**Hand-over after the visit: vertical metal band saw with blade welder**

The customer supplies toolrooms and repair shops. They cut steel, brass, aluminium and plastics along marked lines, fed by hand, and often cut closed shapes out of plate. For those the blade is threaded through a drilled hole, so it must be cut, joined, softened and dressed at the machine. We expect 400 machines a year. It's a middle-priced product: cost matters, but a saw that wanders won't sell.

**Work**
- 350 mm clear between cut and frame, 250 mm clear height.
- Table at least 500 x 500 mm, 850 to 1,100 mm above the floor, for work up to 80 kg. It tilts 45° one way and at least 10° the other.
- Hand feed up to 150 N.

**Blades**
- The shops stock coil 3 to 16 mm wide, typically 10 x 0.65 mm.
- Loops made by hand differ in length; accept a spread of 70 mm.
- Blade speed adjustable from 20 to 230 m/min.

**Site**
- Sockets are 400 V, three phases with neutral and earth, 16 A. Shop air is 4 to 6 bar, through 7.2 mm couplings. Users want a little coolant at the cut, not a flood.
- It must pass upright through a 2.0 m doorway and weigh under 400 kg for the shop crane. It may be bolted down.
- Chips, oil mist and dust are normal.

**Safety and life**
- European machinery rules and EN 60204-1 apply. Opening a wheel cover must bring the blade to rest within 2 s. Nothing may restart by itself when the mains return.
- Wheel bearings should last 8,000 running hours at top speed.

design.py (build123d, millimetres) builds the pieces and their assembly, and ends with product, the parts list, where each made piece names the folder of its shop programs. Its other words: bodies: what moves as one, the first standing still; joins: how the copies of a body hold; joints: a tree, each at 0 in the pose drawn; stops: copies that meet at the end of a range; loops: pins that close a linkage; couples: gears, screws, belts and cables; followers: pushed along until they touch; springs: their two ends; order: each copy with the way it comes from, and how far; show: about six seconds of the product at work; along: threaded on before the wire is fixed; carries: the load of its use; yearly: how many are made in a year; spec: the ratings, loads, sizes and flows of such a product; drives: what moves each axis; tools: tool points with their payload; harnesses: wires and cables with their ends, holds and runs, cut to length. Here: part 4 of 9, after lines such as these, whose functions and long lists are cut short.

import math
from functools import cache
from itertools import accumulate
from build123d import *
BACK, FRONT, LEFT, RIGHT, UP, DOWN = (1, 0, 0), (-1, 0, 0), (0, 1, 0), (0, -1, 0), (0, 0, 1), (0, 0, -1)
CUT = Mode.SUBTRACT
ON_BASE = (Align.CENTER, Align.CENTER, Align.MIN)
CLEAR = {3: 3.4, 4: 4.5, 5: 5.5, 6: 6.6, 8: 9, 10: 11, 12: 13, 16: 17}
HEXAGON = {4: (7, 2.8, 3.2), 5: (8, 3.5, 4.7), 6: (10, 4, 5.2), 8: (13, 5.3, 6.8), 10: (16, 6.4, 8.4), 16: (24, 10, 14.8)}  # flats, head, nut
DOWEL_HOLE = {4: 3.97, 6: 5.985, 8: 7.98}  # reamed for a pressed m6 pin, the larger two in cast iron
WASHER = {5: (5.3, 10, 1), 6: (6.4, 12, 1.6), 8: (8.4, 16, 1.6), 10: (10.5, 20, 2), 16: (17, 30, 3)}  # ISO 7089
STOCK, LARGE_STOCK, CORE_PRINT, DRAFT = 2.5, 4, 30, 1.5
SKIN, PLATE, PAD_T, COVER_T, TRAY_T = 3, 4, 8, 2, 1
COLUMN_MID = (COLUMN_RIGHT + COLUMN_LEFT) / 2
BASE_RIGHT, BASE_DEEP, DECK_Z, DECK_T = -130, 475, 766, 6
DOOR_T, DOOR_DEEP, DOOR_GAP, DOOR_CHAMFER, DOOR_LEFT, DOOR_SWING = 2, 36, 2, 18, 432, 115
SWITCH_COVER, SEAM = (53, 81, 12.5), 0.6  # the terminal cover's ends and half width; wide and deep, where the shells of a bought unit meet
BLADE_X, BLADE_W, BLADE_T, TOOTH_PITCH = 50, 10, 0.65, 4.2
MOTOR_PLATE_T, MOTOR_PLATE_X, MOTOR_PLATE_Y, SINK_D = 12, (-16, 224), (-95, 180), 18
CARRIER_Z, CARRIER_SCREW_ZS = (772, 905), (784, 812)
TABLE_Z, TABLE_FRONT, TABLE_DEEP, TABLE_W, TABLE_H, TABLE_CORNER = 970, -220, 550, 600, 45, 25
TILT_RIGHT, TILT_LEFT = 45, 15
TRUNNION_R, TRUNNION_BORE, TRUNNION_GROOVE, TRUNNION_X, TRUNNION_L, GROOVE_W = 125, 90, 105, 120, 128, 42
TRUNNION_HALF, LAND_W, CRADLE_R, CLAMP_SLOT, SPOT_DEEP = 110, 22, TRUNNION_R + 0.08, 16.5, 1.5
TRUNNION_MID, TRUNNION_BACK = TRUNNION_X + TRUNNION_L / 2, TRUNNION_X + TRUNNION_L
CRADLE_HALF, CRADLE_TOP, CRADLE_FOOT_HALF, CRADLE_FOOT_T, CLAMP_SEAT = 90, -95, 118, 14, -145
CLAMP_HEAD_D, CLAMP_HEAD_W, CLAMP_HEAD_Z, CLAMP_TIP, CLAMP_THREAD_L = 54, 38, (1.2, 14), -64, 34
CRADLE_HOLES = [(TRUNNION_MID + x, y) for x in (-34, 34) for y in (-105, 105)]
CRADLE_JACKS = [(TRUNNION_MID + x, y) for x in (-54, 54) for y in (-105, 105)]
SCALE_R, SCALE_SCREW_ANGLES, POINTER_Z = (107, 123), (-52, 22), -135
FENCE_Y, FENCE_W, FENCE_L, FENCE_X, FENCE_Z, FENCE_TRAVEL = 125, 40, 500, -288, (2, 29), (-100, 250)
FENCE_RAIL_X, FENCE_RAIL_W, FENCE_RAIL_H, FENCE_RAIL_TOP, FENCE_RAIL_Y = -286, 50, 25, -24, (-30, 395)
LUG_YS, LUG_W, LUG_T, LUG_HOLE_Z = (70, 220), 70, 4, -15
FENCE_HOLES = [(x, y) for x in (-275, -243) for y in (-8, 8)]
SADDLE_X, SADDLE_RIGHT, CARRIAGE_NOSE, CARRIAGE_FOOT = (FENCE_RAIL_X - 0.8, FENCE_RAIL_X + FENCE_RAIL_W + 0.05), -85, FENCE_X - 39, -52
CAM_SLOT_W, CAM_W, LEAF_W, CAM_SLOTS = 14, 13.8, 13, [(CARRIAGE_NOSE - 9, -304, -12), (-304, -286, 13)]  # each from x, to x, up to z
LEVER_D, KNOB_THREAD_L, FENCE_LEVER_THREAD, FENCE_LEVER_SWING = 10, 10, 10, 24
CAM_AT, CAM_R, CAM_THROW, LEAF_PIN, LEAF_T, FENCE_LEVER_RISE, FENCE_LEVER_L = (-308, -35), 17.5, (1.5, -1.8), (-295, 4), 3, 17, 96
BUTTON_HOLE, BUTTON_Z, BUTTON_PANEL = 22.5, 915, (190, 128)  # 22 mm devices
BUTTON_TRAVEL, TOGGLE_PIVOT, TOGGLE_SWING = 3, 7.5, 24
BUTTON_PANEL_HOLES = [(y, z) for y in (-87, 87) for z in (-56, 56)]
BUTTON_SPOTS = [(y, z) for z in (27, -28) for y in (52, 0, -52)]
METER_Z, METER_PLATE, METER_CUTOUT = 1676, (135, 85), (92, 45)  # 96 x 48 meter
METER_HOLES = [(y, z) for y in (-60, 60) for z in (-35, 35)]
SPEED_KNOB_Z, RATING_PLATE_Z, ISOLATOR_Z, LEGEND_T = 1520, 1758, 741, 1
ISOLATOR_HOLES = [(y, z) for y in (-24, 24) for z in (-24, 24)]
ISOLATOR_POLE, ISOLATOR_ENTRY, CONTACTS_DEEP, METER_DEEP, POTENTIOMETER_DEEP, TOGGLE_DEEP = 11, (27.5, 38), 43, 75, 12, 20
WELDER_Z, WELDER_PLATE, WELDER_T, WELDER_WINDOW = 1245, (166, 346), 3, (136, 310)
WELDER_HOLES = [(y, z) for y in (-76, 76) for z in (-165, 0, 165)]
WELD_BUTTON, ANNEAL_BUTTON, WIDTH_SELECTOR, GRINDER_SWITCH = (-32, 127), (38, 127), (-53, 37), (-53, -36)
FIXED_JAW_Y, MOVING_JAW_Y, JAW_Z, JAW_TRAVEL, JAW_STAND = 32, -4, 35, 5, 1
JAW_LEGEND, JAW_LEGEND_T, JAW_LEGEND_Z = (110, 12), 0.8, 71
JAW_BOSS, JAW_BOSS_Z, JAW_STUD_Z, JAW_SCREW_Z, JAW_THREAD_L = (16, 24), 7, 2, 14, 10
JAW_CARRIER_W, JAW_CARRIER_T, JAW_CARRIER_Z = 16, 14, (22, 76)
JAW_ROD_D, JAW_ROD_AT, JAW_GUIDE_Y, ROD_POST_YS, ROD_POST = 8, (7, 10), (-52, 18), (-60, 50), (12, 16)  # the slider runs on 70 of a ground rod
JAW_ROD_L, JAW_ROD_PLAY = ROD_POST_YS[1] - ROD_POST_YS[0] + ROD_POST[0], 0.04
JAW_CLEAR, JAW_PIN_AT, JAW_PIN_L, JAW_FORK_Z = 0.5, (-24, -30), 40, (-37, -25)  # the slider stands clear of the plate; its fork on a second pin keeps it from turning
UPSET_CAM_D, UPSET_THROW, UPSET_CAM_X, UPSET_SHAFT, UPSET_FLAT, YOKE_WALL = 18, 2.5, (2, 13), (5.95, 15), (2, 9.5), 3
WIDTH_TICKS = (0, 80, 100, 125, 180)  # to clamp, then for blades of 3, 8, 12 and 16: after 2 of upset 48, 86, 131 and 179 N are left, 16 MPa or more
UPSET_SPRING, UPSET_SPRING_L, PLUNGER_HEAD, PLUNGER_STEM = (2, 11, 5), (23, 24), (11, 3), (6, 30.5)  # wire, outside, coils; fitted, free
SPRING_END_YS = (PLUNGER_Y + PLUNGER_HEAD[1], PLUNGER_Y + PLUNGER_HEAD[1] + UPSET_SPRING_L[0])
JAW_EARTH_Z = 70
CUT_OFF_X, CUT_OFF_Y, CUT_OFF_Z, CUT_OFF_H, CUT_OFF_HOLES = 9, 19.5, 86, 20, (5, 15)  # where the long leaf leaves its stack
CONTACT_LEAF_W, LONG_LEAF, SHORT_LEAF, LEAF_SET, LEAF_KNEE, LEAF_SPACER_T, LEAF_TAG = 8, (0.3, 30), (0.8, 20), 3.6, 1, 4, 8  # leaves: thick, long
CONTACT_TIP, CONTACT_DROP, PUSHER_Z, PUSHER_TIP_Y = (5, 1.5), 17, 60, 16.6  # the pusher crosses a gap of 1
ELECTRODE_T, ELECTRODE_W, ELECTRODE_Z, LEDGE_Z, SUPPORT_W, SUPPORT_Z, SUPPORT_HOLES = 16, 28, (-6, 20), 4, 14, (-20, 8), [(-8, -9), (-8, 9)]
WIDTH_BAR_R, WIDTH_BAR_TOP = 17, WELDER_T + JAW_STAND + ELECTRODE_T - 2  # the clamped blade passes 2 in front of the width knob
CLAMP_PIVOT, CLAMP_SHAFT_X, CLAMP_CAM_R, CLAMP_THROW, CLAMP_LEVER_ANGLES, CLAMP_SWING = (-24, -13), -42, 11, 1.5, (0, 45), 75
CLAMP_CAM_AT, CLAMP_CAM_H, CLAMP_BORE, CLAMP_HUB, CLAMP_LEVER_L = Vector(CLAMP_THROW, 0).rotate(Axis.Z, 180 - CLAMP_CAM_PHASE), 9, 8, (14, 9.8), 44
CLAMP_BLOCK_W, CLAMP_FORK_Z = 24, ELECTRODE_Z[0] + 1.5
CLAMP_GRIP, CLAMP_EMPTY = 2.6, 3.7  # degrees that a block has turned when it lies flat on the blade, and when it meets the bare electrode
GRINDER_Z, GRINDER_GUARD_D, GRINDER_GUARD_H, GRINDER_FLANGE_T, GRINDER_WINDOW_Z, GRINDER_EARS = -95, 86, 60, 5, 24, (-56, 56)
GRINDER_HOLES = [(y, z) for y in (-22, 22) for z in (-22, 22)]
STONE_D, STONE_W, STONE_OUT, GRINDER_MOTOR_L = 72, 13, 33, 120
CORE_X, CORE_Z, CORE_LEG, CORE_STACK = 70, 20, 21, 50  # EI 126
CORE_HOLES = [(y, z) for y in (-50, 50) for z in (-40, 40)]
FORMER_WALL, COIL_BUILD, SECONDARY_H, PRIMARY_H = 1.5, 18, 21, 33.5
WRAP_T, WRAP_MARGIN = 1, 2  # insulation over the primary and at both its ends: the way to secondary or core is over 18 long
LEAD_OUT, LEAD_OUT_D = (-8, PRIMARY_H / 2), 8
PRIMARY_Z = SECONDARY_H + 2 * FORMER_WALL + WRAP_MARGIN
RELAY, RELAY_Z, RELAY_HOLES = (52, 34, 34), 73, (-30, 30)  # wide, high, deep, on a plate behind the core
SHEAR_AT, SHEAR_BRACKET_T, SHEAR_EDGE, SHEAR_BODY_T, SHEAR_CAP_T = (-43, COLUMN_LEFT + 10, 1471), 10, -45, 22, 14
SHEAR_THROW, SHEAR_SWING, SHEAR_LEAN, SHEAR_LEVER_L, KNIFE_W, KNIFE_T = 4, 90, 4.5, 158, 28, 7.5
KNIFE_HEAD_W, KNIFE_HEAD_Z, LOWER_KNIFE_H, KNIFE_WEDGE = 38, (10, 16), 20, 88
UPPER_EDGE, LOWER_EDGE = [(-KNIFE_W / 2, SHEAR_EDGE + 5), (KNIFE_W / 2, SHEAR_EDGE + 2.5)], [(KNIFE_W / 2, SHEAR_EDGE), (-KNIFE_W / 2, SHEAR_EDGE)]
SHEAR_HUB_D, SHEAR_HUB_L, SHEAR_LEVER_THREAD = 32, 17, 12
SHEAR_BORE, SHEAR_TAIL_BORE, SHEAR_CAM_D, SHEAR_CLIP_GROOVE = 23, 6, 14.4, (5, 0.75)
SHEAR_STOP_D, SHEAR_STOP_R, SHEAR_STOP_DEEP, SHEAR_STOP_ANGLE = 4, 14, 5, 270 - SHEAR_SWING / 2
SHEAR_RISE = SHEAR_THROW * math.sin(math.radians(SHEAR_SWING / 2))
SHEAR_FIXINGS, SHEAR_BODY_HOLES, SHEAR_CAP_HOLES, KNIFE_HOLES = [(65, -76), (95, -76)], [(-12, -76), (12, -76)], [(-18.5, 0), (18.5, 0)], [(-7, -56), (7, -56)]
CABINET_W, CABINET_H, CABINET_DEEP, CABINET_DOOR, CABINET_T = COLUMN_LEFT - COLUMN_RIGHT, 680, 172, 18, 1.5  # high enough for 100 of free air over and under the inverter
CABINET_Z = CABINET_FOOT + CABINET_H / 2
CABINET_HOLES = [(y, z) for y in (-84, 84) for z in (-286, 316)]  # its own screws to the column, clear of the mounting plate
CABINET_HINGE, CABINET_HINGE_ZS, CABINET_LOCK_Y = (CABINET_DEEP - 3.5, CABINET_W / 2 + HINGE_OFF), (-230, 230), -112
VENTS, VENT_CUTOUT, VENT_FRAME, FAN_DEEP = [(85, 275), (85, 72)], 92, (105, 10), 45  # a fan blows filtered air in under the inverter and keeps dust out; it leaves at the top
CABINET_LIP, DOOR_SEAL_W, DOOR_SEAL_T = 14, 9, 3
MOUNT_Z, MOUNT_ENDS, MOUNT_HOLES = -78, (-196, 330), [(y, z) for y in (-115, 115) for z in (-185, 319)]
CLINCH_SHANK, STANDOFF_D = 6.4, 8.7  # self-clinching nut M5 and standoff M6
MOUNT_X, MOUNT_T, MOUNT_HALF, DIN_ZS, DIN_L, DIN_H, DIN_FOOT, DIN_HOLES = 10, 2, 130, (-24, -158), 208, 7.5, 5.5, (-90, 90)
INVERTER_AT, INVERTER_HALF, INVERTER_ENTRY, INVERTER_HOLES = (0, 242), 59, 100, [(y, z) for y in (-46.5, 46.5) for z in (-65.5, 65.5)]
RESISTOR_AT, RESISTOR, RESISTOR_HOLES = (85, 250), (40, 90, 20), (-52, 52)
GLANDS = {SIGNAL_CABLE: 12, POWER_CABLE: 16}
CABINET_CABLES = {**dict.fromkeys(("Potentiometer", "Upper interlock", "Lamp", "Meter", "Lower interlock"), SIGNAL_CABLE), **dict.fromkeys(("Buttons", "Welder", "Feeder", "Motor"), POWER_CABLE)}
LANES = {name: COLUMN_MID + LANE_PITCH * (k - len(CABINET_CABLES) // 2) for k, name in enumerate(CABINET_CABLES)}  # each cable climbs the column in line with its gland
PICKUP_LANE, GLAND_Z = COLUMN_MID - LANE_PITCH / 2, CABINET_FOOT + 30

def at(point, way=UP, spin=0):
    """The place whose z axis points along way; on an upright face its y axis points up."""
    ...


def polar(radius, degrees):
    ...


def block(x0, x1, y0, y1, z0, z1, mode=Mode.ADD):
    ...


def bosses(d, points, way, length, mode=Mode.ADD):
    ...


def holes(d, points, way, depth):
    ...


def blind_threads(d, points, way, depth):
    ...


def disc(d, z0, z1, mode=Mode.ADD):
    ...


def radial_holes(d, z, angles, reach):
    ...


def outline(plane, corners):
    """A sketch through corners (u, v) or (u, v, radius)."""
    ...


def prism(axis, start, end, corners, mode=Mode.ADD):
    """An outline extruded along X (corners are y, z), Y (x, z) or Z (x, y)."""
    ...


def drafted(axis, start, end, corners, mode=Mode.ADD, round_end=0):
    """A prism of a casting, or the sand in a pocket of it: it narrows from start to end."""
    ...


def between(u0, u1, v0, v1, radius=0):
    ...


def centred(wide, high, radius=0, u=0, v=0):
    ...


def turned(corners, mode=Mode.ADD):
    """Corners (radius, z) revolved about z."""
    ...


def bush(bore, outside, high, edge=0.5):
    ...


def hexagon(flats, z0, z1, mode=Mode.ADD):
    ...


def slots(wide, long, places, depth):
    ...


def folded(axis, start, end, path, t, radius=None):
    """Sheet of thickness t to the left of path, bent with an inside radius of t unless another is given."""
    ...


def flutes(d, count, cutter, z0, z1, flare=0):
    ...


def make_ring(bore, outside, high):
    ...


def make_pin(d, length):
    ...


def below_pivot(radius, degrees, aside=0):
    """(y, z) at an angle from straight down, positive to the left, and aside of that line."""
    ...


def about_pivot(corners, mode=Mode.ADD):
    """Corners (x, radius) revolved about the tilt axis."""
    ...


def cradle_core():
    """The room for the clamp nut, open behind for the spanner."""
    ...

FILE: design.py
def cradle_casting():
    floor, half, foot, land, relief = DECK_Z - TABLE_Z - STOCK, CRADLE_HALF, CRADLE_FOOT_HALF, TRUNNION_R - STOCK, TRUNNION_R + 3
    front, back, near, far = TRUNNION_X - 2 * STOCK, TRUNNION_BACK + 2 * STOCK, TRUNNION_X + LAND_W, TRUNNION_BACK - LAND_W
    ledge = floor + STOCK + CRADLE_FOOT_T + SPOT_DEEP
    with BuildPart() as casting:
        prism("X", front, back, [(-foot, floor), (foot, floor), (foot - 0.5, ledge, 2), (half + 3, ledge, 3), (half, CRADLE_TOP, 3), (-60, CRADLE_TOP), (-half, -121, 3), (-half - 3, ledge, 3), (0.5 - foot, ledge, 2)])
        drafted("Z", floor, -TRUNNION_BORE, between(front, back, -2 * foot, 2 * foot), Mode.INTERSECT)
        about_pivot([(front, 0), (front, land), (near, land), (near + 3, relief, 3), (far - 3, relief, 3), (far, land), (back, land), (back, 0)], CUT)  # it bears on two lands
        add(cradle_core(), mode=CUT)
    return casting.part


def make_cradle():
    floor = DECK_Z - TABLE_Z
    with BuildPart() as cradle:
        add(cradle_casting())
        block(TRUNNION_X, TRUNNION_BACK, -CRADLE_FOOT_HALF, CRADLE_FOOT_HALF, floor, 0, Mode.INTERSECT)
        about_pivot(between(TRUNNION_X, TRUNNION_BACK, 0, CRADLE_R), CUT)
        holes(WASHER[16][1] + 4, [(TRUNNION_MID, 0, CLAMP_SEAT)], DOWN, 2 * SPOT_DEEP)
        holes(CLAMP_SLOT, [(TRUNNION_MID, 0, CLAMP_SEAT)], UP, 30)
        holes(SINK_D, [(x, y, floor + CRADLE_FOOT_T) for x, y in CRADLE_HOLES], UP, 2 * SPOT_DEEP)
        holes(CLEAR[8], [(x, y, floor) for x, y in CRADLE_HOLES], UP, CRADLE_FOOT_T)
        holes(8, [(x, y, floor) for x, y in CRADLE_JACKS], UP, CRADLE_FOOT_T + SPOT_DEEP)
        holes(10, [(TRUNNION_X, 0, z - TABLE_Z) for z in CARRIER_SCREW_ZS], BACK, 24)
        blind_threads(4, [(TRUNNION_BACK, 0, POINTER_Z)], FRONT, 8.5)
    return cradle.part


def clamp_bolt_blank():
    (under, top), rim = CLAMP_HEAD_Z, CLAMP_HEAD_D / 2
    with BuildPart() as blank:
        turned([(0, CLAMP_TIP), (6.5, CLAMP_TIP), (8, CLAMP_TIP + 1.5), (8, under), (rim, under), (rim, top - 1), (rim - 1, top), (0, top)])
    return blank.part


def make_clamp_bolt():
    with BuildPart() as bolt:  # its head is curved to the trunnion's groove
        add(clamp_bolt_blank())
        bosses(2 * TRUNNION_GROOVE - 0.06, [(-CLAMP_HEAD_W / 2, 0, TRUNNION_GROOVE)], BACK, CLAMP_HEAD_W, Mode.INTERSECT)
        add(split(clamp_bolt_blank(), Plane.XY.offset(CLAMP_HEAD_Z[0]), Keep.BOTTOM, Mode.PRIVATE))
    return bolt.part


def make_tilt_scale():
    inner, outer = SCALE_R
    first, last = SCALE_SCREW_ANGLES
    with BuildPart() as plate:
        bosses(2 * outer, [(0, 0, 0)], BACK, LEGEND_T)
        holes(2 * inner, [(0, 0, 0)], BACK, LEGEND_T)
        prism("X", 0, LEGEND_T, [(0, 0), below_pivot(2 * outer, first - 4), below_pivot(2 * outer, last + 4)], Mode.INTERSECT)
        holes(CLEAR[4], [(0, *below_pivot((inner + outer) / 2, angle)) for angle in SCALE_SCREW_ANGLES], BACK, LEGEND_T)
        for angle in range(-TILT_RIGHT, TILT_LEFT + 1, 5):
            with Locations(Location((LEGEND_T, *below_pivot(outer, angle)), (angle, 0, 0))):
                Box(0.6, 0.4, 10 if angle % 15 else 18, mode=CUT)
    return plate.part


def make_tilt_pointer():
    with BuildPart() as pointer:
        prism("X", 0, LEGEND_T, [(-6, -6, 3), (6, -6, 3), (6, 3), (0, 9.5), (-6, 3)])
        holes(CLEAR[4], [(0, 0, 0)], BACK, LEGEND_T)
    return pointer.part


# Fence
def make_fence_rail():
    middle = (FENCE_RAIL_X + FENCE_RAIL_W / 2, FENCE_RAIL_TOP - FENCE_RAIL_H / 2)
    with BuildPart() as rail:
        prism("Y", *FENCE_RAIL_Y, centred(FENCE_RAIL_W, FENCE_RAIL_H, 3, *middle))
        prism("Y", *FENCE_RAIL_Y, centred(FENCE_RAIL_W - 4, FENCE_RAIL_H - 4, 1, *middle), CUT)
    return rail.part


@cache
def make_rail_plug():
    with BuildPart() as plug:
        prism("Z", 0, 2, centred(FENCE_RAIL_W - 0.4, FENCE_RAIL_H - 0.4, 3))
        prism("Z", -12, 0, centred(FENCE_RAIL_W - 3.92, FENCE_RAIL_H - 3.92, 1.04))
        prism("Z", -12, 0, centred(FENCE_RAIL_W - 8, FENCE_RAIL_H - 8, 1), CUT)
    return plug.part


@cache
def make_rail_lug():
    under = FENCE_RAIL_TOP - FENCE_RAIL_H - LUG_T
    with BuildPart() as lug:
        folded("Y", -LUG_W / 2, LUG_W / 2, [(FENCE_RAIL_X + 8, under), (TABLE_FRONT, under), (TABLE_FRONT, -4)], LUG_T)
        holes(CLEAR[6], [(TABLE_FRONT, 0, LUG_HOLE_Z)], FRONT, LUG_T)
    return lug.part


def fence_carriage_casting():
    half, top, (front, rear) = FENCE_W / 2, FENCE_Z[1], SADDLE_X
    with BuildPart() as casting:
        for hand, saddle_end in ((1, half), (-1, SADDLE_RIGHT)):
            drafted("Y", 0, saddle_end, between(front - 7, rear + 8, FENCE_RAIL_TOP - 15, FENCE_RAIL_TOP + 13, 3))
            drafted("Y", 0, hand * half, [(CARRIAGE_NOSE, CARRIAGE_FOOT, 4), (FENCE_X, CARRIAGE_FOOT, 2), (FENCE_X, top), (CARRIAGE_NOSE + 10, top, 8), (CARRIAGE_NOSE, -15, 30)])
            drafted("Y", 0, hand * (half - 4.5), between(FENCE_X - 10, rear + 5, FENCE_RAIL_TOP, top - SKIN + STOCK, 8), round_end=7)  # seat of the bar
    return casting.part

def make_fence_carriage():
    half, top = FENCE_W / 2, FENCE_Z[1]
    with BuildPart() as carriage:
        add(fence_carriage_casting())
        block(FENCE_X, 0, -half, half, top - SKIN, top, CUT)
        block(*SADDLE_X, SADDLE_RIGHT, half, CARRIAGE_FOOT, FENCE_RAIL_TOP + 0.05, CUT)
        for start, end, roof in CAM_SLOTS:  # room for cam and leaf
            slots(CAM_SLOT_W, end - start + CAM_SLOT_W, [at(((start + end) / 2, 0, roof), DOWN)], roof - CARRIAGE_FOOT)
        for d, (x, z) in ((8, CAM_AT), (6, LEAF_PIN)):
            holes(DOWEL_HOLE[d], [(x, -half, z)], LEFT, FENCE_W)
        blind_threads(6, [(x, y, top - SKIN) for x, y in FENCE_HOLES], DOWN, 15)
    return carriage.part


def make_fence_bar():
    half, (low, top) = FENCE_W / 2, FENCE_Z
    with BuildPart() as bar:
        folded("X", FENCE_X, FENCE_X + FENCE_L, [(half, low), (half, top), (-half, top), (-half, low)], SKIN)
        holes(CLEAR[6], [(x, y, top) for x, y in FENCE_HOLES], DOWN, SKIN)
    return bar.part


def make_fence_cam():
    pivot, rise = -Vector(CAM_THROW), Vector(polar(1, 180 - FENCE_LEVER_RISE))
    with BuildPart() as cam:
        disc(2 * CAM_R, -CAM_W / 2, CAM_W / 2)
        chamfer(cam.edges().filter_by(GeomType.CIRCLE), 0.5)
        with Locations(pivot):
            Hole(8.1 / 2)
        holes(LEVER_D, [pivot], rise, CAM_R)
    return cam.part


def make_pressure_leaf():
    face = FENCE_RAIL_X - LEAF_PIN[0]
    with BuildPart() as leaf:
        prism("Y", -LEAF_W / 2, LEAF_W / 2, [(-7, 7, 5), (-7, -7, 5), (face - LEAF_T, -10, 6), (face - LEAF_T, -52), (face - 0.03, -52), (face - 0.03, 7, 5)])
        holes(6.1, [(0, -LEAF_W / 2, 0)], LEFT, LEAF_W)
    return leaf.part


def make_fence_lever():
    return make_pin(LEVER_D, FENCE_LEVER_L)


# Controls
def make_button_panel():
    with BuildPart() as panel:
        prism("X", -COVER_T, 0, centred(*BUTTON_PANEL, 3))
        holes(BUTTON_HOLE, [(0, y, z) for y, z in BUTTON_SPOTS], FRONT, COVER_T)
        holes(CLEAR[5], [(0, y, z) for y, z in BUTTON_PANEL_HOLES], FRONT, COVER_T)
    return panel.part


def make_meter_plate():
    with BuildPart() as plate:
        prism("X", -COVER_T, 0, centred(*METER_PLATE, 3))
        prism("X", -COVER_T, 0, centred(METER_CUTOUT[0] + 0.4, METER_CUTOUT[1] + 0.4), CUT)
        holes(CLEAR[5], [(0, y, z) for y, z in METER_HOLES], FRONT, COVER_T)
    return plate.part


def meter_barbs(z, mode):
    """A ratchet tooth on each long side of the meter's case."""
    side = METER_CUTOUT[1] / 2
    for hand in (-1, 1):
        prism("X", -10, 10, [(hand * side, z), (hand * (side - 0.5), z), (hand * side, z + 2.5)], mode)


def make_speed_meter():
    with BuildPart() as meter:
        prism("Z", 0, 9, centred(96, 48, 2))
        prism("Z", -METER_DEEP, 0, centred(*METER_CUTOUT))
        prism("Z", 8, 9, centred(76, 22, 1, 0, 7), CUT)
        bosses(7, [(x, -14, 9) for x in (-27, -9, 9, 27)], UP, 1)
        for notch in range(3):
            meter_barbs(-COVER_T - 7 - 3 * notch, CUT)
    return meter.part


def make_meter_clip():
    with BuildPart() as clip:
        prism("Z", -10, 0, centred(96, 49, 1))
        prism("Z", -10, 0, centred(*METER_CUTOUT), CUT)
        meter_barbs(-10, Mode.ADD)
    return clip.part


def make_rating_plate():
    with BuildPart() as plate:
        prism("Z", 0, LEGEND_T, centred(128, 74, 2))
    return plate.part


def dial_ticks(radius, angles, long):
    with Locations(*[Location((*polar(radius, angle), LEGEND_T), (0, 0, angle)) for angle in angles]):
        Box(long, 0.4, 0.6, mode=CUT)


def make_speed_dial():
    with BuildPart() as dial:
        prism("Z", 0, LEGEND_T, centred(72, 70, 4))
        Hole(CLEAR[8] / 2)
        dial_ticks(25, range(-60, 241, 30), 7)
    return dial.part


def make_potentiometer():
    with BuildPart() as body:  # z = 0 is the panel's back
        disc(24, -POTENTIOMETER_DEEP, 0)
        disc(8, 0, 8)
        disc(6.1, -5, 8, CUT)
    return body.part


def pointer_knob(d, high):
    with BuildPart() as knob:
        turned([(0, 9), (8, 9), (8, 5), (d / 2, 5), (d / 2, 8), (d / 2 - 2, 9), (d / 2 - 3, 5 + high, 1.5), (0, 5 + high)])
        flutes(d - 5, 12, 3, 10, 5 + high)
        block(-0.5, 0.5, 2, d / 2, 4.5 + high, 5 + high, CUT)
    return knob.part


def make_speed_knob():
    with BuildPart() as knob:
        add(pointer_knob(36, 22))
        turned(between(11, 11 + SEAM, 26, 27), CUT)  # seam of the cap
        disc(6, -4, 9)
    return knob.part


@cache
def make_bezel():
    with BuildPart() as bezel:  # 22 device
        turned([(0, -16), (11, -16), (11, 0), (14.75, 0), (14.75, 10, 1.5), (12, 10), (12, 2), (0, 2)])
    return bezel.part


@cache
def make_contact_block():
    with BuildPart() as contacts:
        disc(29, -7, 0)
        prism("Z", -CONTACTS_DEEP, -7, centred(30, 38, 2))
        disc(22, -15, 0, CUT)
        holes(6, [(x, y, -CONTACTS_DEEP) for x in (-8, 8) for y in (-12, 12)], UP, 3)
    return contacts.part


@cache
def make_button_cap(high, travel=BUTTON_TRAVEL):
    with BuildPart() as cap:
        turned([(0, 2 + travel), (11.9, 2 + travel), (11.9, high, 2.5), (0, high)])
    return cap.part


def make_selector_key():
    with BuildPart() as key:
        add(make_button_cap(14, travel=0))
        prism("X", -1.2, 1.2, [(-4, 13), (4, 13), (4, 18), (11, 22, 3), (11, 38, 6), (-11, 38, 6), (-11, 22, 3), (-4, 18)])
    return key.part


def make_isolator_plate():
    with BuildPart() as plate:
        prism("Z", 0, 10, centred(66, 66, 5))
        turned([(0, 10), (29, 10), (28, 24), (25.2, 24), (25.2, 12), (0, 12)])
        Hole(4.1)
        with Locations(*[(x, y, 10) for x, y in ISOLATOR_HOLES]):
            CounterBoreHole(CLEAR[4] / 2, 4, 3)
    return plate.part


def make_isolator_knob():
    with BuildPart() as knob:
        disc(8, -10, 13)
        disc(50, 12.1, 26)
        prism("X", -6, 6, [(-27, 25), (24, 25), (22, 40, 5), (-27, 42, 5)])
    return knob.part


def make_isolator_body():
    with BuildPart() as body:
        prism("Z", -22, 0, centred(58, 58, 4))
        prism("Z", -50, -22, centred(52, 2 * ISOLATOR_ENTRY[0], 3))
        disc(8.2, -9, 0, CUT)
        with Locations((0, 0, -ISOLATOR_ENTRY[1])), GridLocations(ISOLATOR_POLE, 2 * ISOLATOR_ENTRY[0], 4, 2):
            Box(6, 16, 8, mode=CUT)
        holes(4, [(x, y, 0) for x, y in ISOLATOR_HOLES], DOWN, 12)
    return body.part


def make_toggle_switch():
    with BuildPart() as switch:
        block(-7, 7, -10, 10, -TOGGLE_DEEP, 0)
        disc(8, 0, TOGGLE_PIVOT + 2.5)
        disc(5.1, TOGGLE_PIVOT - 2.5, TOGGLE_PIVOT + 2.5, CUT)
    return switch.part


def make_toggle_lever():
    with BuildPart() as lever:
        Sphere(2.5)
        turned([(0, 0), (1.4, 0), (2.5, 18.5, 2), (0, 18.5)])
    return lever.part


# Blade welder and grinder
def jaw_boss(y, spare=0, travel=0, clear=0):
    return centred(JAW_BOSS[0] + spare + travel, JAW_BOSS[1] + spare + 2 * clear, 3, y + travel / 2, JAW_Z + JAW_BOSS_Z)


def make_welder_plate():
    with BuildPart() as plate:
        prism("X", -WELDER_T, 0, centred(*WELDER_PLATE, 3))
        holes(CLEAR[5], [(0, y, z) for y, z in WELDER_HOLES] + [(0, y, GRINDER_Z + z) for y, z in GRINDER_HOLES], FRONT, WELDER_T)
        holes(BUTTON_HOLE, [(0, *WELD_BUTTON), (0, *ANNEAL_BUTTON), (0, 0, GRINDER_Z)], FRONT, WELDER_T)
        holes(CLEAR[8], [(0, *WIDTH_SELECTOR), (0, *GRINDER_SWITCH)], FRONT, WELDER_T)
        holes(5, [(0, y, CORE_Z + z) for y, z in CORE_HOLES] + [(0, y, GRINDER_Z) for y in GRINDER_EARS], FRONT, WELDER_T)
        for y, travel, clear in ((FIXED_JAW_Y, 0, 0), (MOVING_JAW_Y, JAW_TRAVEL, 0.5)):
            prism("X", -WELDER_T, 0, jaw_boss(y, 0.2, travel, clear), CUT)
    return plate.part


def make_jaw_legend():
    with BuildPart() as legend:
        prism("X", -WELDER_T - JAW_LEGEND_T, -WELDER_T, centred(*JAW_LEGEND, 2, (FIXED_JAW_Y + MOVING_JAW_Y) / 2, JAW_LEGEND_Z))
    return legend.part


def make_button_legend():
    with BuildPart() as legend:
        prism("Z", 0, LEGEND_T, centred(136, 60, 2, 0, -8))
        holes(BUTTON_HOLE, [(-y, 0, 0) for y, _ in (WELD_BUTTON, ANNEAL_BUTTON)], UP, LEGEND_T)
    return legend.part


def make_width_dial():
    with BuildPart() as dial:
        prism("Z", 0, LEGEND_T, centred(34, 52, 2))
        Hole(CLEAR[8] / 2)
        dial_ticks(15, [90 - angle for angle in WIDTH_TICKS], 2.5)
    return dial.part


def make_switch_legend():
    with BuildPart() as legend:
        prism("Z", 0, LEGEND_T, centred(34, 42, 2))
        Hole(CLEAR[8] / 2)
    return legend.part


def electrode_mount(y, front, back):
    """A boss that reaches into the plate's opening, behind an electrode."""
    prism("X", front, back, jaw_boss(y))
    for d, z in ((8, JAW_STUD_Z), (4, JAW_SCREW_Z)):
        holes(CLEAR[d], [(front, y, JAW_Z + z)], BACK, JAW_CARRIER_T - front)


def make_jaw_slider():
    right, left, (low, top), play = MOVING_JAW_Y - JAW_CARRIER_W / 2, MOVING_JAW_Y + JAW_CARRIER_W / 2, JAW_CARRIER_Z, JAW_CLEAR
    (y, z), reach, (rod_x, rod_z), (first, last) = WIDTH_SELECTOR, UPSET_CAM_D / 2 + UPSET_THROW, JAW_ROD_AT, JAW_GUIDE_Y
    end, arm, under, over = y - reach - YOKE_WALL, z + reach + 2.5, rod_z - ROD_POST[1] / 2, rod_z + ROD_POST[1] / 2
    with BuildPart() as slider:
        prism("X", play, JAW_CARRIER_T, [(end, low, 5), (first, low, 5.2), (first, under, 2), (right, under, 5.2), (right, JAW_FORK_Z[0], 2), (left, JAW_FORK_Z[0], 2), (left, under, 5.2),
                                         (last, under, 2), (last, over, 2), (left, over, 5.2), (left, top, 2), (right, top, 2), (right, arm, 5.2), (end, arm, 5)])
        prism("X", play, JAW_CARRIER_T, between(y - reach, SPRING_END_YS[1], z - reach - 0.3, z + reach + 0.3, 5.2), CUT)  # yoke round eccentric, plunger and spring
        prism("Z", *JAW_FORK_Z, centred(JAW_ROD_D + JAW_ROD_PLAY, JAW_CARRIER_W, 0, rod_x, MOVING_JAW_Y), CUT)
        electrode_mount(MOVING_JAW_Y, -WELDER_T - JAW_STAND, play)  # the earthed electrode sits right on it, clear of the plate's front
        holes(JAW_ROD_D, [(rod_x, first, rod_z)], LEFT, last - first)
        holes(PLUNGER_STEM[0], [(rod_x, left, z)], RIGHT, left - SPRING_END_YS[1])
        holes(4, [(play, MOVING_JAW_Y, JAW_EARTH_Z)], BACK, JAW_CARRIER_T)
        holes(4, [(CUT_OFF_X, right, PUSHER_Z)], LEFT, JAW_CARRIER_W)
    return slider.part


@cache
def make_rod_post():
    wide, high = ROD_POST
    with BuildPart() as post:  # all three are reamed once they are welded on, in a jig that takes the plate by its front
        prism("X", 0, high, centred(wide, high))
        holes(JAW_ROD_D, [(JAW_ROD_AT[0], -wide / 2, 0)], LEFT, wide)
        holes(5, [(JAW_ROD_AT[0], 0, 0)], BACK, high)
    return post.part


def make_jaw_rod():
    return make_pin(JAW_ROD_D - JAW_ROD_PLAY, JAW_ROD_L)


def make_upset_plunger():
    (head, high), (stem, long) = PLUNGER_HEAD, PLUNGER_STEM
    radius = (stem - 0.05) / 2
    with BuildPart() as plunger:
        turned([(0, 0), (head / 2 - 0.5, 0), (head / 2, 0.5), (head / 2, high), (radius, high), (radius, high + long - 0.5), (radius - 0.5, high + long), (0, high + long)])
    return plunger.part


def make_jaw_insulator():
    right, left, (low, neck), top = FIXED_JAW_Y - JAW_CARRIER_W / 2, FIXED_JAW_Y + JAW_CARRIER_W / 2, JAW_CARRIER_Z, CUT_OFF_Z + CUT_OFF_H
    with BuildPart() as insulator:  # its head carries the cut-off
        prism("X", 0, JAW_CARRIER_T, [(right, low, 2), (left, low, 2), (left, top, 2), (CUT_OFF_Y, top), (CUT_OFF_Y, CUT_OFF_Z), (right, neck, 6)])
        electrode_mount(FIXED_JAW_Y, JAW_CLEAR - WELDER_T, 0)
        blind_threads(3, [(CUT_OFF_X, CUT_OFF_Y, CUT_OFF_Z + z) for z in CUT_OFF_HOLES], LEFT, 9)
    return insulator.part


def eccentric_cut(d, centre, z0, z1):
    """Of a turned collar, only a round of diameter d about centre is left."""
    with BuildSketch(Plane.XY.offset(z0)) as waste:
        Circle(2 * d)
        with Locations(centre):
            Circle(d / 2, mode=CUT)
    extrude(waste.sketch, amount=z1 - z0, mode=CUT)


def upset_eccentric_blank():
    (d, long), (near, far) = UPSET_SHAFT, UPSET_CAM_X
    with BuildPart() as blank:
        turned([(0, -near), (d / 2, -near), (d / 2, long - 0.5), (d / 2 - 0.5, long), (0, long)])
        bosses(UPSET_CAM_D, [(UPSET_THROW, 0, -far)], UP, far - near)
    return blank.part


def make_upset_eccentric():
    (d, long), (flat, start) = UPSET_SHAFT, UPSET_FLAT
    with BuildPart() as eccentric:  # holds the jaw open; turned to the blade's width, it frees the jaw and loads its spring
        add(upset_eccentric_blank())
        block(-d, d, -d, -flat, start, long, CUT)  # flat for the knob's set screw
    return eccentric.part


def make_panel_bush():
    with BuildPart() as sleeve:
        disc(8, 0, 9)
        disc(11, -1.5, 0)
        Hole(3)
    return sleeve.part


def make_width_knob():
    with BuildPart() as knob:
        add(pointer_knob(26, 6))
        drafted("Z", 9, WIDTH_BAR_TOP, [(-5, -WIDTH_BAR_R, 3), (5, -WIDTH_BAR_R, 3), (5, 9), (0, WIDTH_BAR_R, 1), (-5, 9)])  # a bar to grip, as the spring takes 1 N m
        disc(6, 9, 15.5, CUT)
        radial_holes(3, 12.5, [270], WIDTH_BAR_R)
    return knob.part


def make_upset_spring():
    wire, outside, _ = UPSET_SPRING
    return make_ring(outside - 2 * wire, outside, UPSET_SPRING_L[0])


def leaf_holes(thick):
    holes(3.2, [(0, 0, z) for z in CUT_OFF_HOLES], RIGHT, thick)


def make_long_leaf():
    thick, long = LONG_LEAF
    aside, down = polar(long, 270 - LEAF_SET)
    with BuildPart() as leaf:
        folded("X", -CONTACT_LEAF_W / 2, CONTACT_LEAF_W / 2, [(aside, down - LEAF_KNEE), (0, -LEAF_KNEE), (0, CUT_OFF_H + LEAF_TAG)], thick, radius=1)
        leaf_holes(thick)
    return leaf.part


def make_short_leaf():
    thick, long = SHORT_LEAF
    with BuildPart() as leaf:
        prism("Y", -thick, 0, between(-CONTACT_LEAF_W / 2, CONTACT_LEAF_W / 2, -long, CUT_OFF_H + LEAF_TAG, 2))
        leaf_holes(thick)
    return leaf.part


@cache
def make_leaf_spacer():
    with BuildPart() as spacer:
        prism("Y", -LEAF_SPACER_T, 0, centred(CONTACT_LEAF_W + 4, CUT_OFF_H, 1, 0, CUT_OFF_H / 2))
        leaf_holes(LEAF_SPACER_T)
    return spacer.part


@cache
def make_contact_tip():
    d, high = CONTACT_TIP
    with BuildPart() as tip:
        disc(d, 0, high)
        with Locations((0, 0, high - 2 * d)):
            Sphere(2 * d, mode=Mode.INTERSECT)
    return tip.part


def make_dome_nut():
    with BuildPart() as nut:  # DIN 1587, M4
        turned([(0, 0), (3.3, 0), (3.3, 8, 3.2), (0, 8)])
        hexagon(HEXAGON[4][0], 0, HEXAGON[4][2])
        disc(4, 0, 5, CUT)
    return nut.part


def make_jaw_shim():
    with BuildPart() as shim:
        block(0, JAW_STAND, -ELECTRODE_W / 2, ELECTRODE_W / 2, ELECTRODE_Z[0] - 2, ELECTRODE_Z[1] + 2)
        for d, z in ((8, JAW_STUD_Z), (4, JAW_SCREW_Z)):
            holes(CLEAR[d], [(0, 0, z)], BACK, JAW_STAND)
    return shim.part


@cache
def make_electrode():
    with BuildPart() as electrode:
        block(-ELECTRODE_T, 0, -ELECTRODE_W / 2, ELECTRODE_W / 2, *ELECTRODE_Z)
        block(-ELECTRODE_T - 1, 0, -ELECTRODE_W / 2, ELECTRODE_W / 2, ELECTRODE_Z[0], LEDGE_Z)  # the blade's back lies on this ledge
        for d, z in ((8, JAW_STUD_Z), (4, JAW_SCREW_Z)):
            blind_threads(d, [(0, 0, z)], FRONT, JAW_THREAD_L)
        blind_threads(4, [(x, y, ELECTRODE_Z[0]) for x, y in SUPPORT_HOLES], UP, 8)
    return electrode.part


@cache
def make_clamp_support():
    (low, high), nose = SUPPORT_Z, CLAMP_SHAFT_X - 8
    side = [(-1, ELECTRODE_W / 2, 0), (-14.5, ELECTRODE_W / 2, 1), (-14.5, SUPPORT_W / 2, 3.2), (nose, SUPPORT_W / 2, 3)]
    with BuildPart() as support:
        prism("Z", low, high, side + [(x, -y, radius) for x, y, radius in side[::-1]])
        block(CLAMP_SHAFT_X + 7, 0, -ELECTRODE_W, ELECTRODE_W, ELECTRODE_Z[0], high, CUT)
        holes(CLAMP_BORE, [(CLAMP_SHAFT_X, 0, low)], UP, high - low)
        holes(4.1, [(CLAMP_PIVOT[0], -SUPPORT_W / 2, CLAMP_PIVOT[1])], LEFT, SUPPORT_W)
        holes(CLEAR[4], [(x, y, low) for x, y in SUPPORT_HOLES], UP, high - low)
    return support.part


@cache
def make_clamping_block():
    front, half, fork = CLAMP_SHAFT_X + CLAMP_CAM_R + CLAMP_CAM_AT.X, CLAMP_BLOCK_W / 2, SUPPORT_W / 2 + 0.1
    pivot = Vector(CLAMP_PIVOT)
    low, top = [pivot + (Vector(-ELECTRODE_T - BLADE_T, z) - pivot).rotate(Axis.Z, CLAMP_GRIP) for z in (LEDGE_Z + 1, ELECTRODE_Z[1])]
    with BuildPart() as jaw:  # its face is parallel to the electrode with the blade between them
        prism("Y", -half, half, [(front, -18, 2), (-19, -18, 2), (-19, LEDGE_Z - 0.5, 5.2), (low.X, low.Y), (top.X, top.Y), (front, top.Y, 1)])
        block(front, 0, -fork, fork, SUPPORT_Z[0], CLAMP_FORK_Z, CUT)
        holes(DOWEL_HOLE[4], [(CLAMP_PIVOT[0], -half, CLAMP_PIVOT[1])], LEFT, CLAMP_BLOCK_W)
    return jaw.part


def clamp_eccentric_blank():
    shaft, head, foot, under = (CLAMP_BORE - 0.05) / 2, CLAMP_CAM_R + CLAMP_THROW + 0.5, SUPPORT_Z[0] - 10, SUPPORT_Z[1] + 0.05
    with BuildPart() as blank:
        turned([(0, foot), (shaft - 0.5, foot), (shaft, foot + 0.5), (shaft, under), (head, under), (head, under + CLAMP_CAM_H), (0, under + CLAMP_CAM_H)])
    return blank.part


@cache
def make_clamp_eccentric():
    low, high = SUPPORT_Z
    with BuildPart() as eccentric:
        add(clamp_eccentric_blank())
        eccentric_cut(2 * CLAMP_CAM_R, CLAMP_CAM_AT, high, high + 2 * CLAMP_CAM_H)
        holes(5, [(-CLAMP_BORE / 2, 0, low - 5)], BACK, CLAMP_BORE)
    return eccentric.part


@cache
def make_clamp_hub():
    with BuildPart() as hub:
        bush(CLAMP_BORE, *CLAMP_HUB)
        radial_holes(5.1, 5, [180], 8)
    return hub.part


def make_clamp_lever():
    return make_pin(5, CLAMP_LEVER_L)


def make_core_e():
    with BuildPart() as core:
        block(0, CORE_STACK, -3 * CORE_LEG, 3 * CORE_LEG, -2.5 * CORE_LEG, 1.5 * CORE_LEG)
        for hand in (-1, 1):
            block(0, CORE_STACK, hand * CORE_LEG, 2 * hand * CORE_LEG, -1.5 * CORE_LEG, 1.5 * CORE_LEG, CUT)
        holes(CLEAR[5], [(0, y, z) for y, z in CORE_HOLES if z < 0], BACK, CORE_STACK)
    return core.part


def make_core_i():
    with BuildPart() as core:
        block(0, CORE_STACK, -3 * CORE_LEG, 3 * CORE_LEG, 1.5 * CORE_LEG, 2.5 * CORE_LEG)
        holes(CLEAR[5], [(0, y, z) for y, z in CORE_HOLES if z > 0], BACK, CORE_STACK)
    return core.part


def round_core(gap):
    """An outline that keeps gap from the core's middle leg."""
    return centred(CORE_STACK + 2 * gap, 2 * CORE_LEG + 2 * gap, gap)


def make_coil_former():
    top = PRIMARY_Z + PRIMARY_H + WRAP_MARGIN
    with BuildPart() as former:
        prism("Z", 0, top, round_core(FORMER_WALL))
        for z in (0, FORMER_WALL + SECONDARY_H, top):
            prism("Z", z, z + FORMER_WALL, round_core(FORMER_WALL + COIL_BUILD + 1))
        prism("Z", 0, top + FORMER_WALL, round_core(0.2), CUT)
    return former.part


def transformer_coil(high, build):
    with BuildPart() as coil:
        prism("Z", 0, high, round_core(FORMER_WALL + build))
        prism("Z", 0, high, round_core(FORMER_WALL), CUT)
    return coil.part


def make_primary_coil():
    return transformer_coil(PRIMARY_H, COIL_BUILD - WRAP_T)


def make_secondary_coil():
    return transformer_coil(SECONDARY_H, COIL_BUILD)


def make_primary_wrap():
    with BuildPart() as wrap:  # aramid paper: margins are built up with the layers, and the outer turns lap over them
        prism("Z", -WRAP_MARGIN, PRIMARY_H + WRAP_MARGIN, round_core(FORMER_WALL + COIL_BUILD))
        prism("Z", -WRAP_MARGIN, PRIMARY_H + WRAP_MARGIN, round_core(FORMER_WALL), CUT)
        prism("Z", 0, PRIMARY_H, round_core(FORMER_WALL + COIL_BUILD - WRAP_T), CUT)
        holes(LEAD_OUT_D, [(0, *LEAD_OUT)], BACK, CORE_STACK)  # the three insulated leads come out here
    return wrap.part


def make_thermal_cut_out():
    with BuildPart() as switch:
        prism("Y", -10, 10, between(-4, 4, 0, 4, 1))
    return switch.part


def make_relay_plate():
    with BuildPart() as plate:
        prism("X", 0, COVER_T, between(-3 * CORE_LEG, 3 * CORE_LEG, 1.5 * CORE_LEG + 2, RELAY_Z + RELAY[1] / 2, 3))
        holes(CLEAR[5], [(0, y, z) for y, z in CORE_HOLES if z > 0], BACK, COVER_T)
        holes(4, [(0, y, RELAY_Z) for y in RELAY_HOLES], BACK, COVER_T)
    return plate.part


def make_weld_relay():
    wide, high, deep = RELAY
    with BuildPart() as relay:
        prism("Z", 0, deep, centred(wide, high, 2))
        prism("Z", 0, 2, centred(wide + 18, 14, 3))
        holes(CLEAR[4], [(x, 0, 0) for x in RELAY_HOLES], UP, 2)
    return relay.part


@cache
def make_core_pillar():
    with BuildPart() as pillar:
        hexagon(8, 0, CORE_X)
        disc(5, -WELDER_T, 0)
        disc(5, CORE_X - 12, CORE_X, CUT)
    return pillar.part


def make_grinder_motor():
    with BuildPart() as motor:
        turned([(0, -GRINDER_MOTOR_L), (45, -GRINDER_MOTOR_L, 8), (45, 0, 3), (0, 0)])
        disc(14.2, -100, 0, CUT)
        holes(5, [(x, y, 0) for x, y in GRINDER_HOLES], DOWN, 10)
    return motor.part


def make_grinder_shaft():
    with BuildPart() as shaft:
        disc(14, -99, STONE_OUT - 2)
        disc(10, 0, STONE_OUT + STONE_W + 10)
    return shaft.part


def grinder_guard_core():
    radius, wall = GRINDER_GUARD_D / 2, 4
    with BuildPart() as core:
        turned([(0, -CORE_PRINT), (radius - wall, -CORE_PRINT), (radius + 1.5 - wall, -STOCK), (radius - wall, GRINDER_GUARD_H - wall, 3), (0, GRINDER_GUARD_H - wall)])
    return core.part


def grinder_guard_casting():
    radius, flange = GRINDER_GUARD_D / 2, GRINDER_FLANGE_T
    with BuildPart() as casting:
        turned([(0, -STOCK), (radius + 10.3, -STOCK), (radius + 10, flange, 2), (radius + 1.4, flange, 2), (radius, GRINDER_GUARD_H, 4), (0, GRINDER_GUARD_H)])
        with Locations(*[(x, 0, -STOCK) for x in GRINDER_EARS]):
            Cone(8.3, 8, flange + STOCK, align=ON_BASE)
        add(grinder_guard_core(), mode=CUT)
    return casting.part


def make_grinder_guard():
    with BuildPart() as guard:
        add(grinder_guard_casting())
        split(bisect_by=Plane.XY)
        holes(CLEAR[5], [(x, 0, 0) for x in GRINDER_EARS], UP, GRINDER_FLANGE_T)
        prism("Z", GRINDER_WINDOW_Z, GRINDER_GUARD_H, [(-55, 5), (-55, -55), (50, -55)], CUT)  # the weld is dressed on the wheel's lower left
    return guard.part


# Blade shear
def make_shear_bracket():
    with BuildPart() as bracket:
        prism("Y", -SHEAR_BRACKET_T, 0, between(-35, 110, -99, SHEAR_EDGE - 4, 2))
        holes(CLEAR[8], [(x, 0, z) for x, z in SHEAR_FIXINGS], RIGHT, SHEAR_BRACKET_T)
        holes(6, [(x, 0, z) for x, z in SHEAR_BODY_HOLES], RIGHT, SHEAR_BRACKET_T)
    return bracket.part


def make_shear_body():
    with BuildPart() as body:
        prism("Y", 0, SHEAR_BODY_T, [(-25, -86), (25, -86), (25, 19), (-23, 19), (-23, SHEAR_EDGE + 12), (10, SHEAR_EDGE + 12, 5.5), (10, SHEAR_EDGE - 1, 5.5), (-25, SHEAR_EDGE - 1)])
        prism("Y", 0, KNIFE_T, between(-18, 18, SHEAR_EDGE - LOWER_KNIFE_H, SHEAR_EDGE + 6, 3.5), CUT)  # seat of the lower knife
        holes(SHEAR_TAIL_BORE, [(0, 0, 0)], LEFT, SHEAR_BODY_T)
        holes(CLEAR[6], [(x, 0, z) for x, z in SHEAR_BODY_HOLES], LEFT, SHEAR_BODY_T)
        holes(CLEAR[4], [(x, 0, z) for x, z in SHEAR_CAP_HOLES + KNIFE_HOLES], LEFT, SHEAR_BODY_T)
    return body.part


def make_shear_cap():
    way, ears, (under, top) = KNIFE_W / 2 + 0.1, KNIFE_HEAD_W / 2 + 1.5, KNIFE_HEAD_Z
    side = [(way, -30, 0), (way, under - 2 * SHEAR_RISE, 1), (ears, under - 2 * SHEAR_RISE, 2.2), (ears, top, 2.2)]
    with BuildPart() as cap:
        block(-23, 25, -SHEAR_CAP_T, 0, -20, 19)
        prism("Y", -KNIFE_T - 0.1, 0, side + [(-x, z, radius) for x, z, radius in side[::-1]], CUT)  # guides the knife and stops its head
        holes(SHEAR_BORE, [(0, 0, 0)], RIGHT, SHEAR_CAP_T)
        with BuildSketch(Plane.XZ.offset(SHEAR_CAP_T)):  # the stop pin swings in this sector under the hub
            with BuildLine():
                swing = CenterArc((0, 0), SHEAR_STOP_R, SHEAR_STOP_ANGLE, SHEAR_SWING)
                Polyline(swing @ 1, (0, 0), swing @ 0)
            make_face()
            offset(amount=SHEAR_STOP_D / 2)
        extrude(amount=SHEAR_STOP_DEEP, dir=LEFT, mode=CUT)
        blind_threads(4, [(x, 0, z) for x, z in SHEAR_CAP_HOLES], RIGHT, 10)
    return cap.part


def knife_bevel(edge):
    """The clearance face behind a cutting edge in the plane z = 0; the steel lies to the edge's left."""
    start, run = Vector(edge[0]), Vector(edge[1]) - Vector(edge[0])
    section = Plane(start, x_dir=Vector(UP).cross(run), z_dir=run)
    extrude(outline(section, [(0, 0), polar(2 * KNIFE_T, KNIFE_WEDGE), (-KNIFE_T, 0)]), amount=2 * KNIFE_W, both=True, mode=CUT)


def upper_knife_blank(stock=0):
    half, ears, (under, top) = KNIFE_W / 2, KNIFE_HEAD_W / 2, KNIFE_HEAD_Z
    with BuildPart() as blank:
        prism("Z", -stock, KNIFE_T + stock, [*[(x, y - stock / 2) for x, y in UPPER_EDGE], (half, under, 0.6), (ears, under, 1.5), (ears, top, 1.5), (-ears, top, 1.5), (-ears, under, 1.5), (-half, under, 0.6)])
        slots(SHEAR_CAM_D + 0.2, SHEAR_CAM_D + 2, [Pos(-(SHEAR_THROW + SHEAR_RISE) / 2, SHEAR_RISE, -stock)], 2 * KNIFE_T)
    return blank.part


def make_upper_knife():
    with BuildPart() as knife:
        add(upper_knife_blank())
        knife_bevel(UPPER_EDGE)
    return knife.part


def lower_knife_blank(stock=0):
    with BuildPart() as blank:
        block(-KNIFE_W / 2, KNIFE_W / 2, SHEAR_EDGE - LOWER_KNIFE_H, SHEAR_EDGE + stock / 2, -stock, KNIFE_T + stock)
        with Locations(*KNIFE_HOLES):
            Hole(4 / 2)
    return blank.part


def make_lower_knife():
    with BuildPart() as knife:
        add(lower_knife_blank())
        knife_bevel(LOWER_EDGE)
    return knife.part


def shear_eccentric_blank():
    """z points from the plane of the cut to the hub."""
    tail, journal, hub, (groove_d, groove_w) = (SHEAR_TAIL_BORE - 0.05) / 2, (SHEAR_BORE - 0.05) / 2, SHEAR_HUB_D / 2, SHEAR_CLIP_GROOVE
    clip, top = -SHEAR_BODY_T - 0.6, SHEAR_CAP_T + SHEAR_HUB_L
    with BuildPart() as blank:
        turned([(0, clip - 3), (tail - 0.5, clip - 3), (tail, clip - 2.5), (tail, 0.2), (journal, 0.2), (journal, SHEAR_CAP_T + 0.05), (hub, SHEAR_CAP_T + 0.05), (hub, top, 3), (0, top)])
        turned(between(groove_d / 2, tail, clip - groove_w, clip), CUT)
    return blank.part


def make_shear_eccentric():
    with BuildPart() as eccentric:
        add(shear_eccentric_blank())
        eccentric_cut(SHEAR_CAM_D, polar(SHEAR_THROW, 180 - SHEAR_SWING / 2), 0.2, KNIFE_T + 0.2)
        with Locations(SHEAR_LEVER_SEAT):
            blind_threads(LEVER_D, [(0, 0, SHEAR_LEVER_THREAD)], DOWN, SHEAR_LEVER_THREAD + 2)
        with Locations(SHEAR_STOP_SEAT):
            disc(DOWEL_HOLE[SHEAR_STOP_D], -2, 10, CUT)
    return eccentric.part


def make_shear_lever():
    return make_pin(LEVER_D, SHEAR_LEVER_L)

# Electrical cabinet
def make_cabinet():
    half = CABINET_W / 2
    side = [(CABINET_DEEP, half - CABINET_LIP), (CABINET_DEEP, half), (0, half)]
    with BuildPart() as cabinet:
        folded("Z", -CABINET_H / 2, CABINET_H / 2, [*side, *[(x, -y) for x, y in reversed(side)]], CABINET_T)
        holes(CLEAR[6], [(0, y, z) for y, z in CABINET_HOLES], BACK, CABINET_T)
        holes(STANDOFF_D, [(0, y, MOUNT_Z + z) for y, z in MOUNT_HOLES], BACK, CABINET_T)
        for name, d in CABINET_CABLES.items():
            holes(GLANDS[d] + 0.5, [(0, LANES[name] - COLUMN_MID, GLAND_Z - CABINET_Z)], BACK, CABINET_T)
        for x, z in VENTS:
            prism("Y", half - CABINET_T, half, centred(VENT_CUTOUT, VENT_CUTOUT, 1, x, z), CUT)
    return cabinet.part


@cache
def make_cabinet_end():
    half, lip, t = CABINET_W / 2 - CABINET_T, CABINET_W / 2 - CABINET_LIP - 0.5, CABINET_T
    with BuildPart() as end:
        folded("Y", -lip, lip, [(CABINET_DEEP, -CABINET_LIP), (CABINET_DEEP, 0), (t, 0)], t)
        side = [(t, half, t), (CABINET_DEEP - t, half, t), (CABINET_DEEP - t, lip + t), (CABINET_DEEP - 2 * t, lip + t)]
        prism("Z", -t, 0, [*side, *[(x, -y, *radius) for x, y, *radius in reversed(side)]])  # the corners reach the lips of the sides, and are welded shut
    return end.part


def make_cabinet_door():
    half = CABINET_W / 2
    with BuildPart() as door:
        folded("Z", -CABINET_H / 2, CABINET_H / 2, [(DOOR_GAP, -half), (CABINET_DOOR, -half), (CABINET_DOOR, half), (DOOR_GAP, half)], CABINET_T)
        holes(19.5, [(CABINET_DOOR, CABINET_LOCK_Y, 0)], FRONT, CABINET_T)
    return door.part


@cache
def make_cabinet_door_cap():
    half, inside, t = CABINET_W / 2 - CABINET_T, CABINET_DOOR - CABINET_T, CABINET_T
    with BuildPart() as cap:  # welded in all round, so that the door's rim meets the seal without a break
        prism("Z", -t, 0, [(DOOR_GAP, -half), (inside, -half, t), (inside, half, t), (DOOR_GAP, half)])
    return cap.part


def make_door_seal():
    with BuildPart() as seal:  # sticks to the cabinet's lips, and the door's rim squeezes it by a third
        prism("X", 0, DOOR_SEAL_T, centred(CABINET_W, CABINET_H, 1))
        prism("X", 0, DOOR_SEAL_T, centred(CABINET_W - 2 * DOOR_SEAL_W, CABINET_H - 2 * DOOR_SEAL_W, 1), CUT)
    return seal.part


def make_lock_body():
    with BuildPart() as body:
        turned([(6, -16), (9.5, -16), (9.5, 0), (12, 0), (11, 3), (6, 3)])
    return body.part


def make_lock_cam():
    behind = -CABINET_DOOR - CABINET_T - 0.1
    with BuildPart() as cam:
        disc(11.9, behind, 3)
        prism("Z", behind - 3, behind, between(-27, 8, -8, 8, 4))
        for hand in (-1, 1):  # ramps that draw the door onto its seal
            prism("X", -27, -8, [(hand * 2, behind), (hand * 8, behind - 1.5), (hand * 8, behind)], CUT)
        block(-1, 1, -4, 4, -2, 3, CUT)
    return cam.part


def make_mounting_plate():
    with BuildPart() as plate:
        prism("X", 0, MOUNT_T, between(-MOUNT_HALF, MOUNT_HALF, *MOUNT_ENDS, 3))
        holes(CLEAR[6], [(0, y, z) for y, z in MOUNT_HOLES], BACK, MOUNT_T)
        holes(4, [(0, place.position.X, place.position.Y) for place in DIN_SCREWS + DUCT_SCREWS], BACK, MOUNT_T)
        holes(4, [(0, RESISTOR_AT[0], RESISTOR_AT[1] + z) for z in RESISTOR_HOLES], BACK, MOUNT_T)
        holes(CLINCH_SHANK, [(0, INVERTER_AT[0] + y, INVERTER_AT[1] + z) for y, z in INVERTER_HOLES], BACK, MOUNT_T)
    return plate.part


@cache
def make_din_rail(long, fixings):
    with BuildPart() as rail:  # 35 x 7.5
        half = [(13.5, 0), (13.5, DIN_H - 1), (17.5, DIN_H - 1), (17.5, DIN_H), (12.5, DIN_H), (12.5, 1)]
        prism("X", -long / 2, long / 2, half + [(-y, z) for y, z in half[::-1]])
        holes(CLEAR[4], [(x, 0, 0) for x in fixings], UP, 1)
    return rail.part
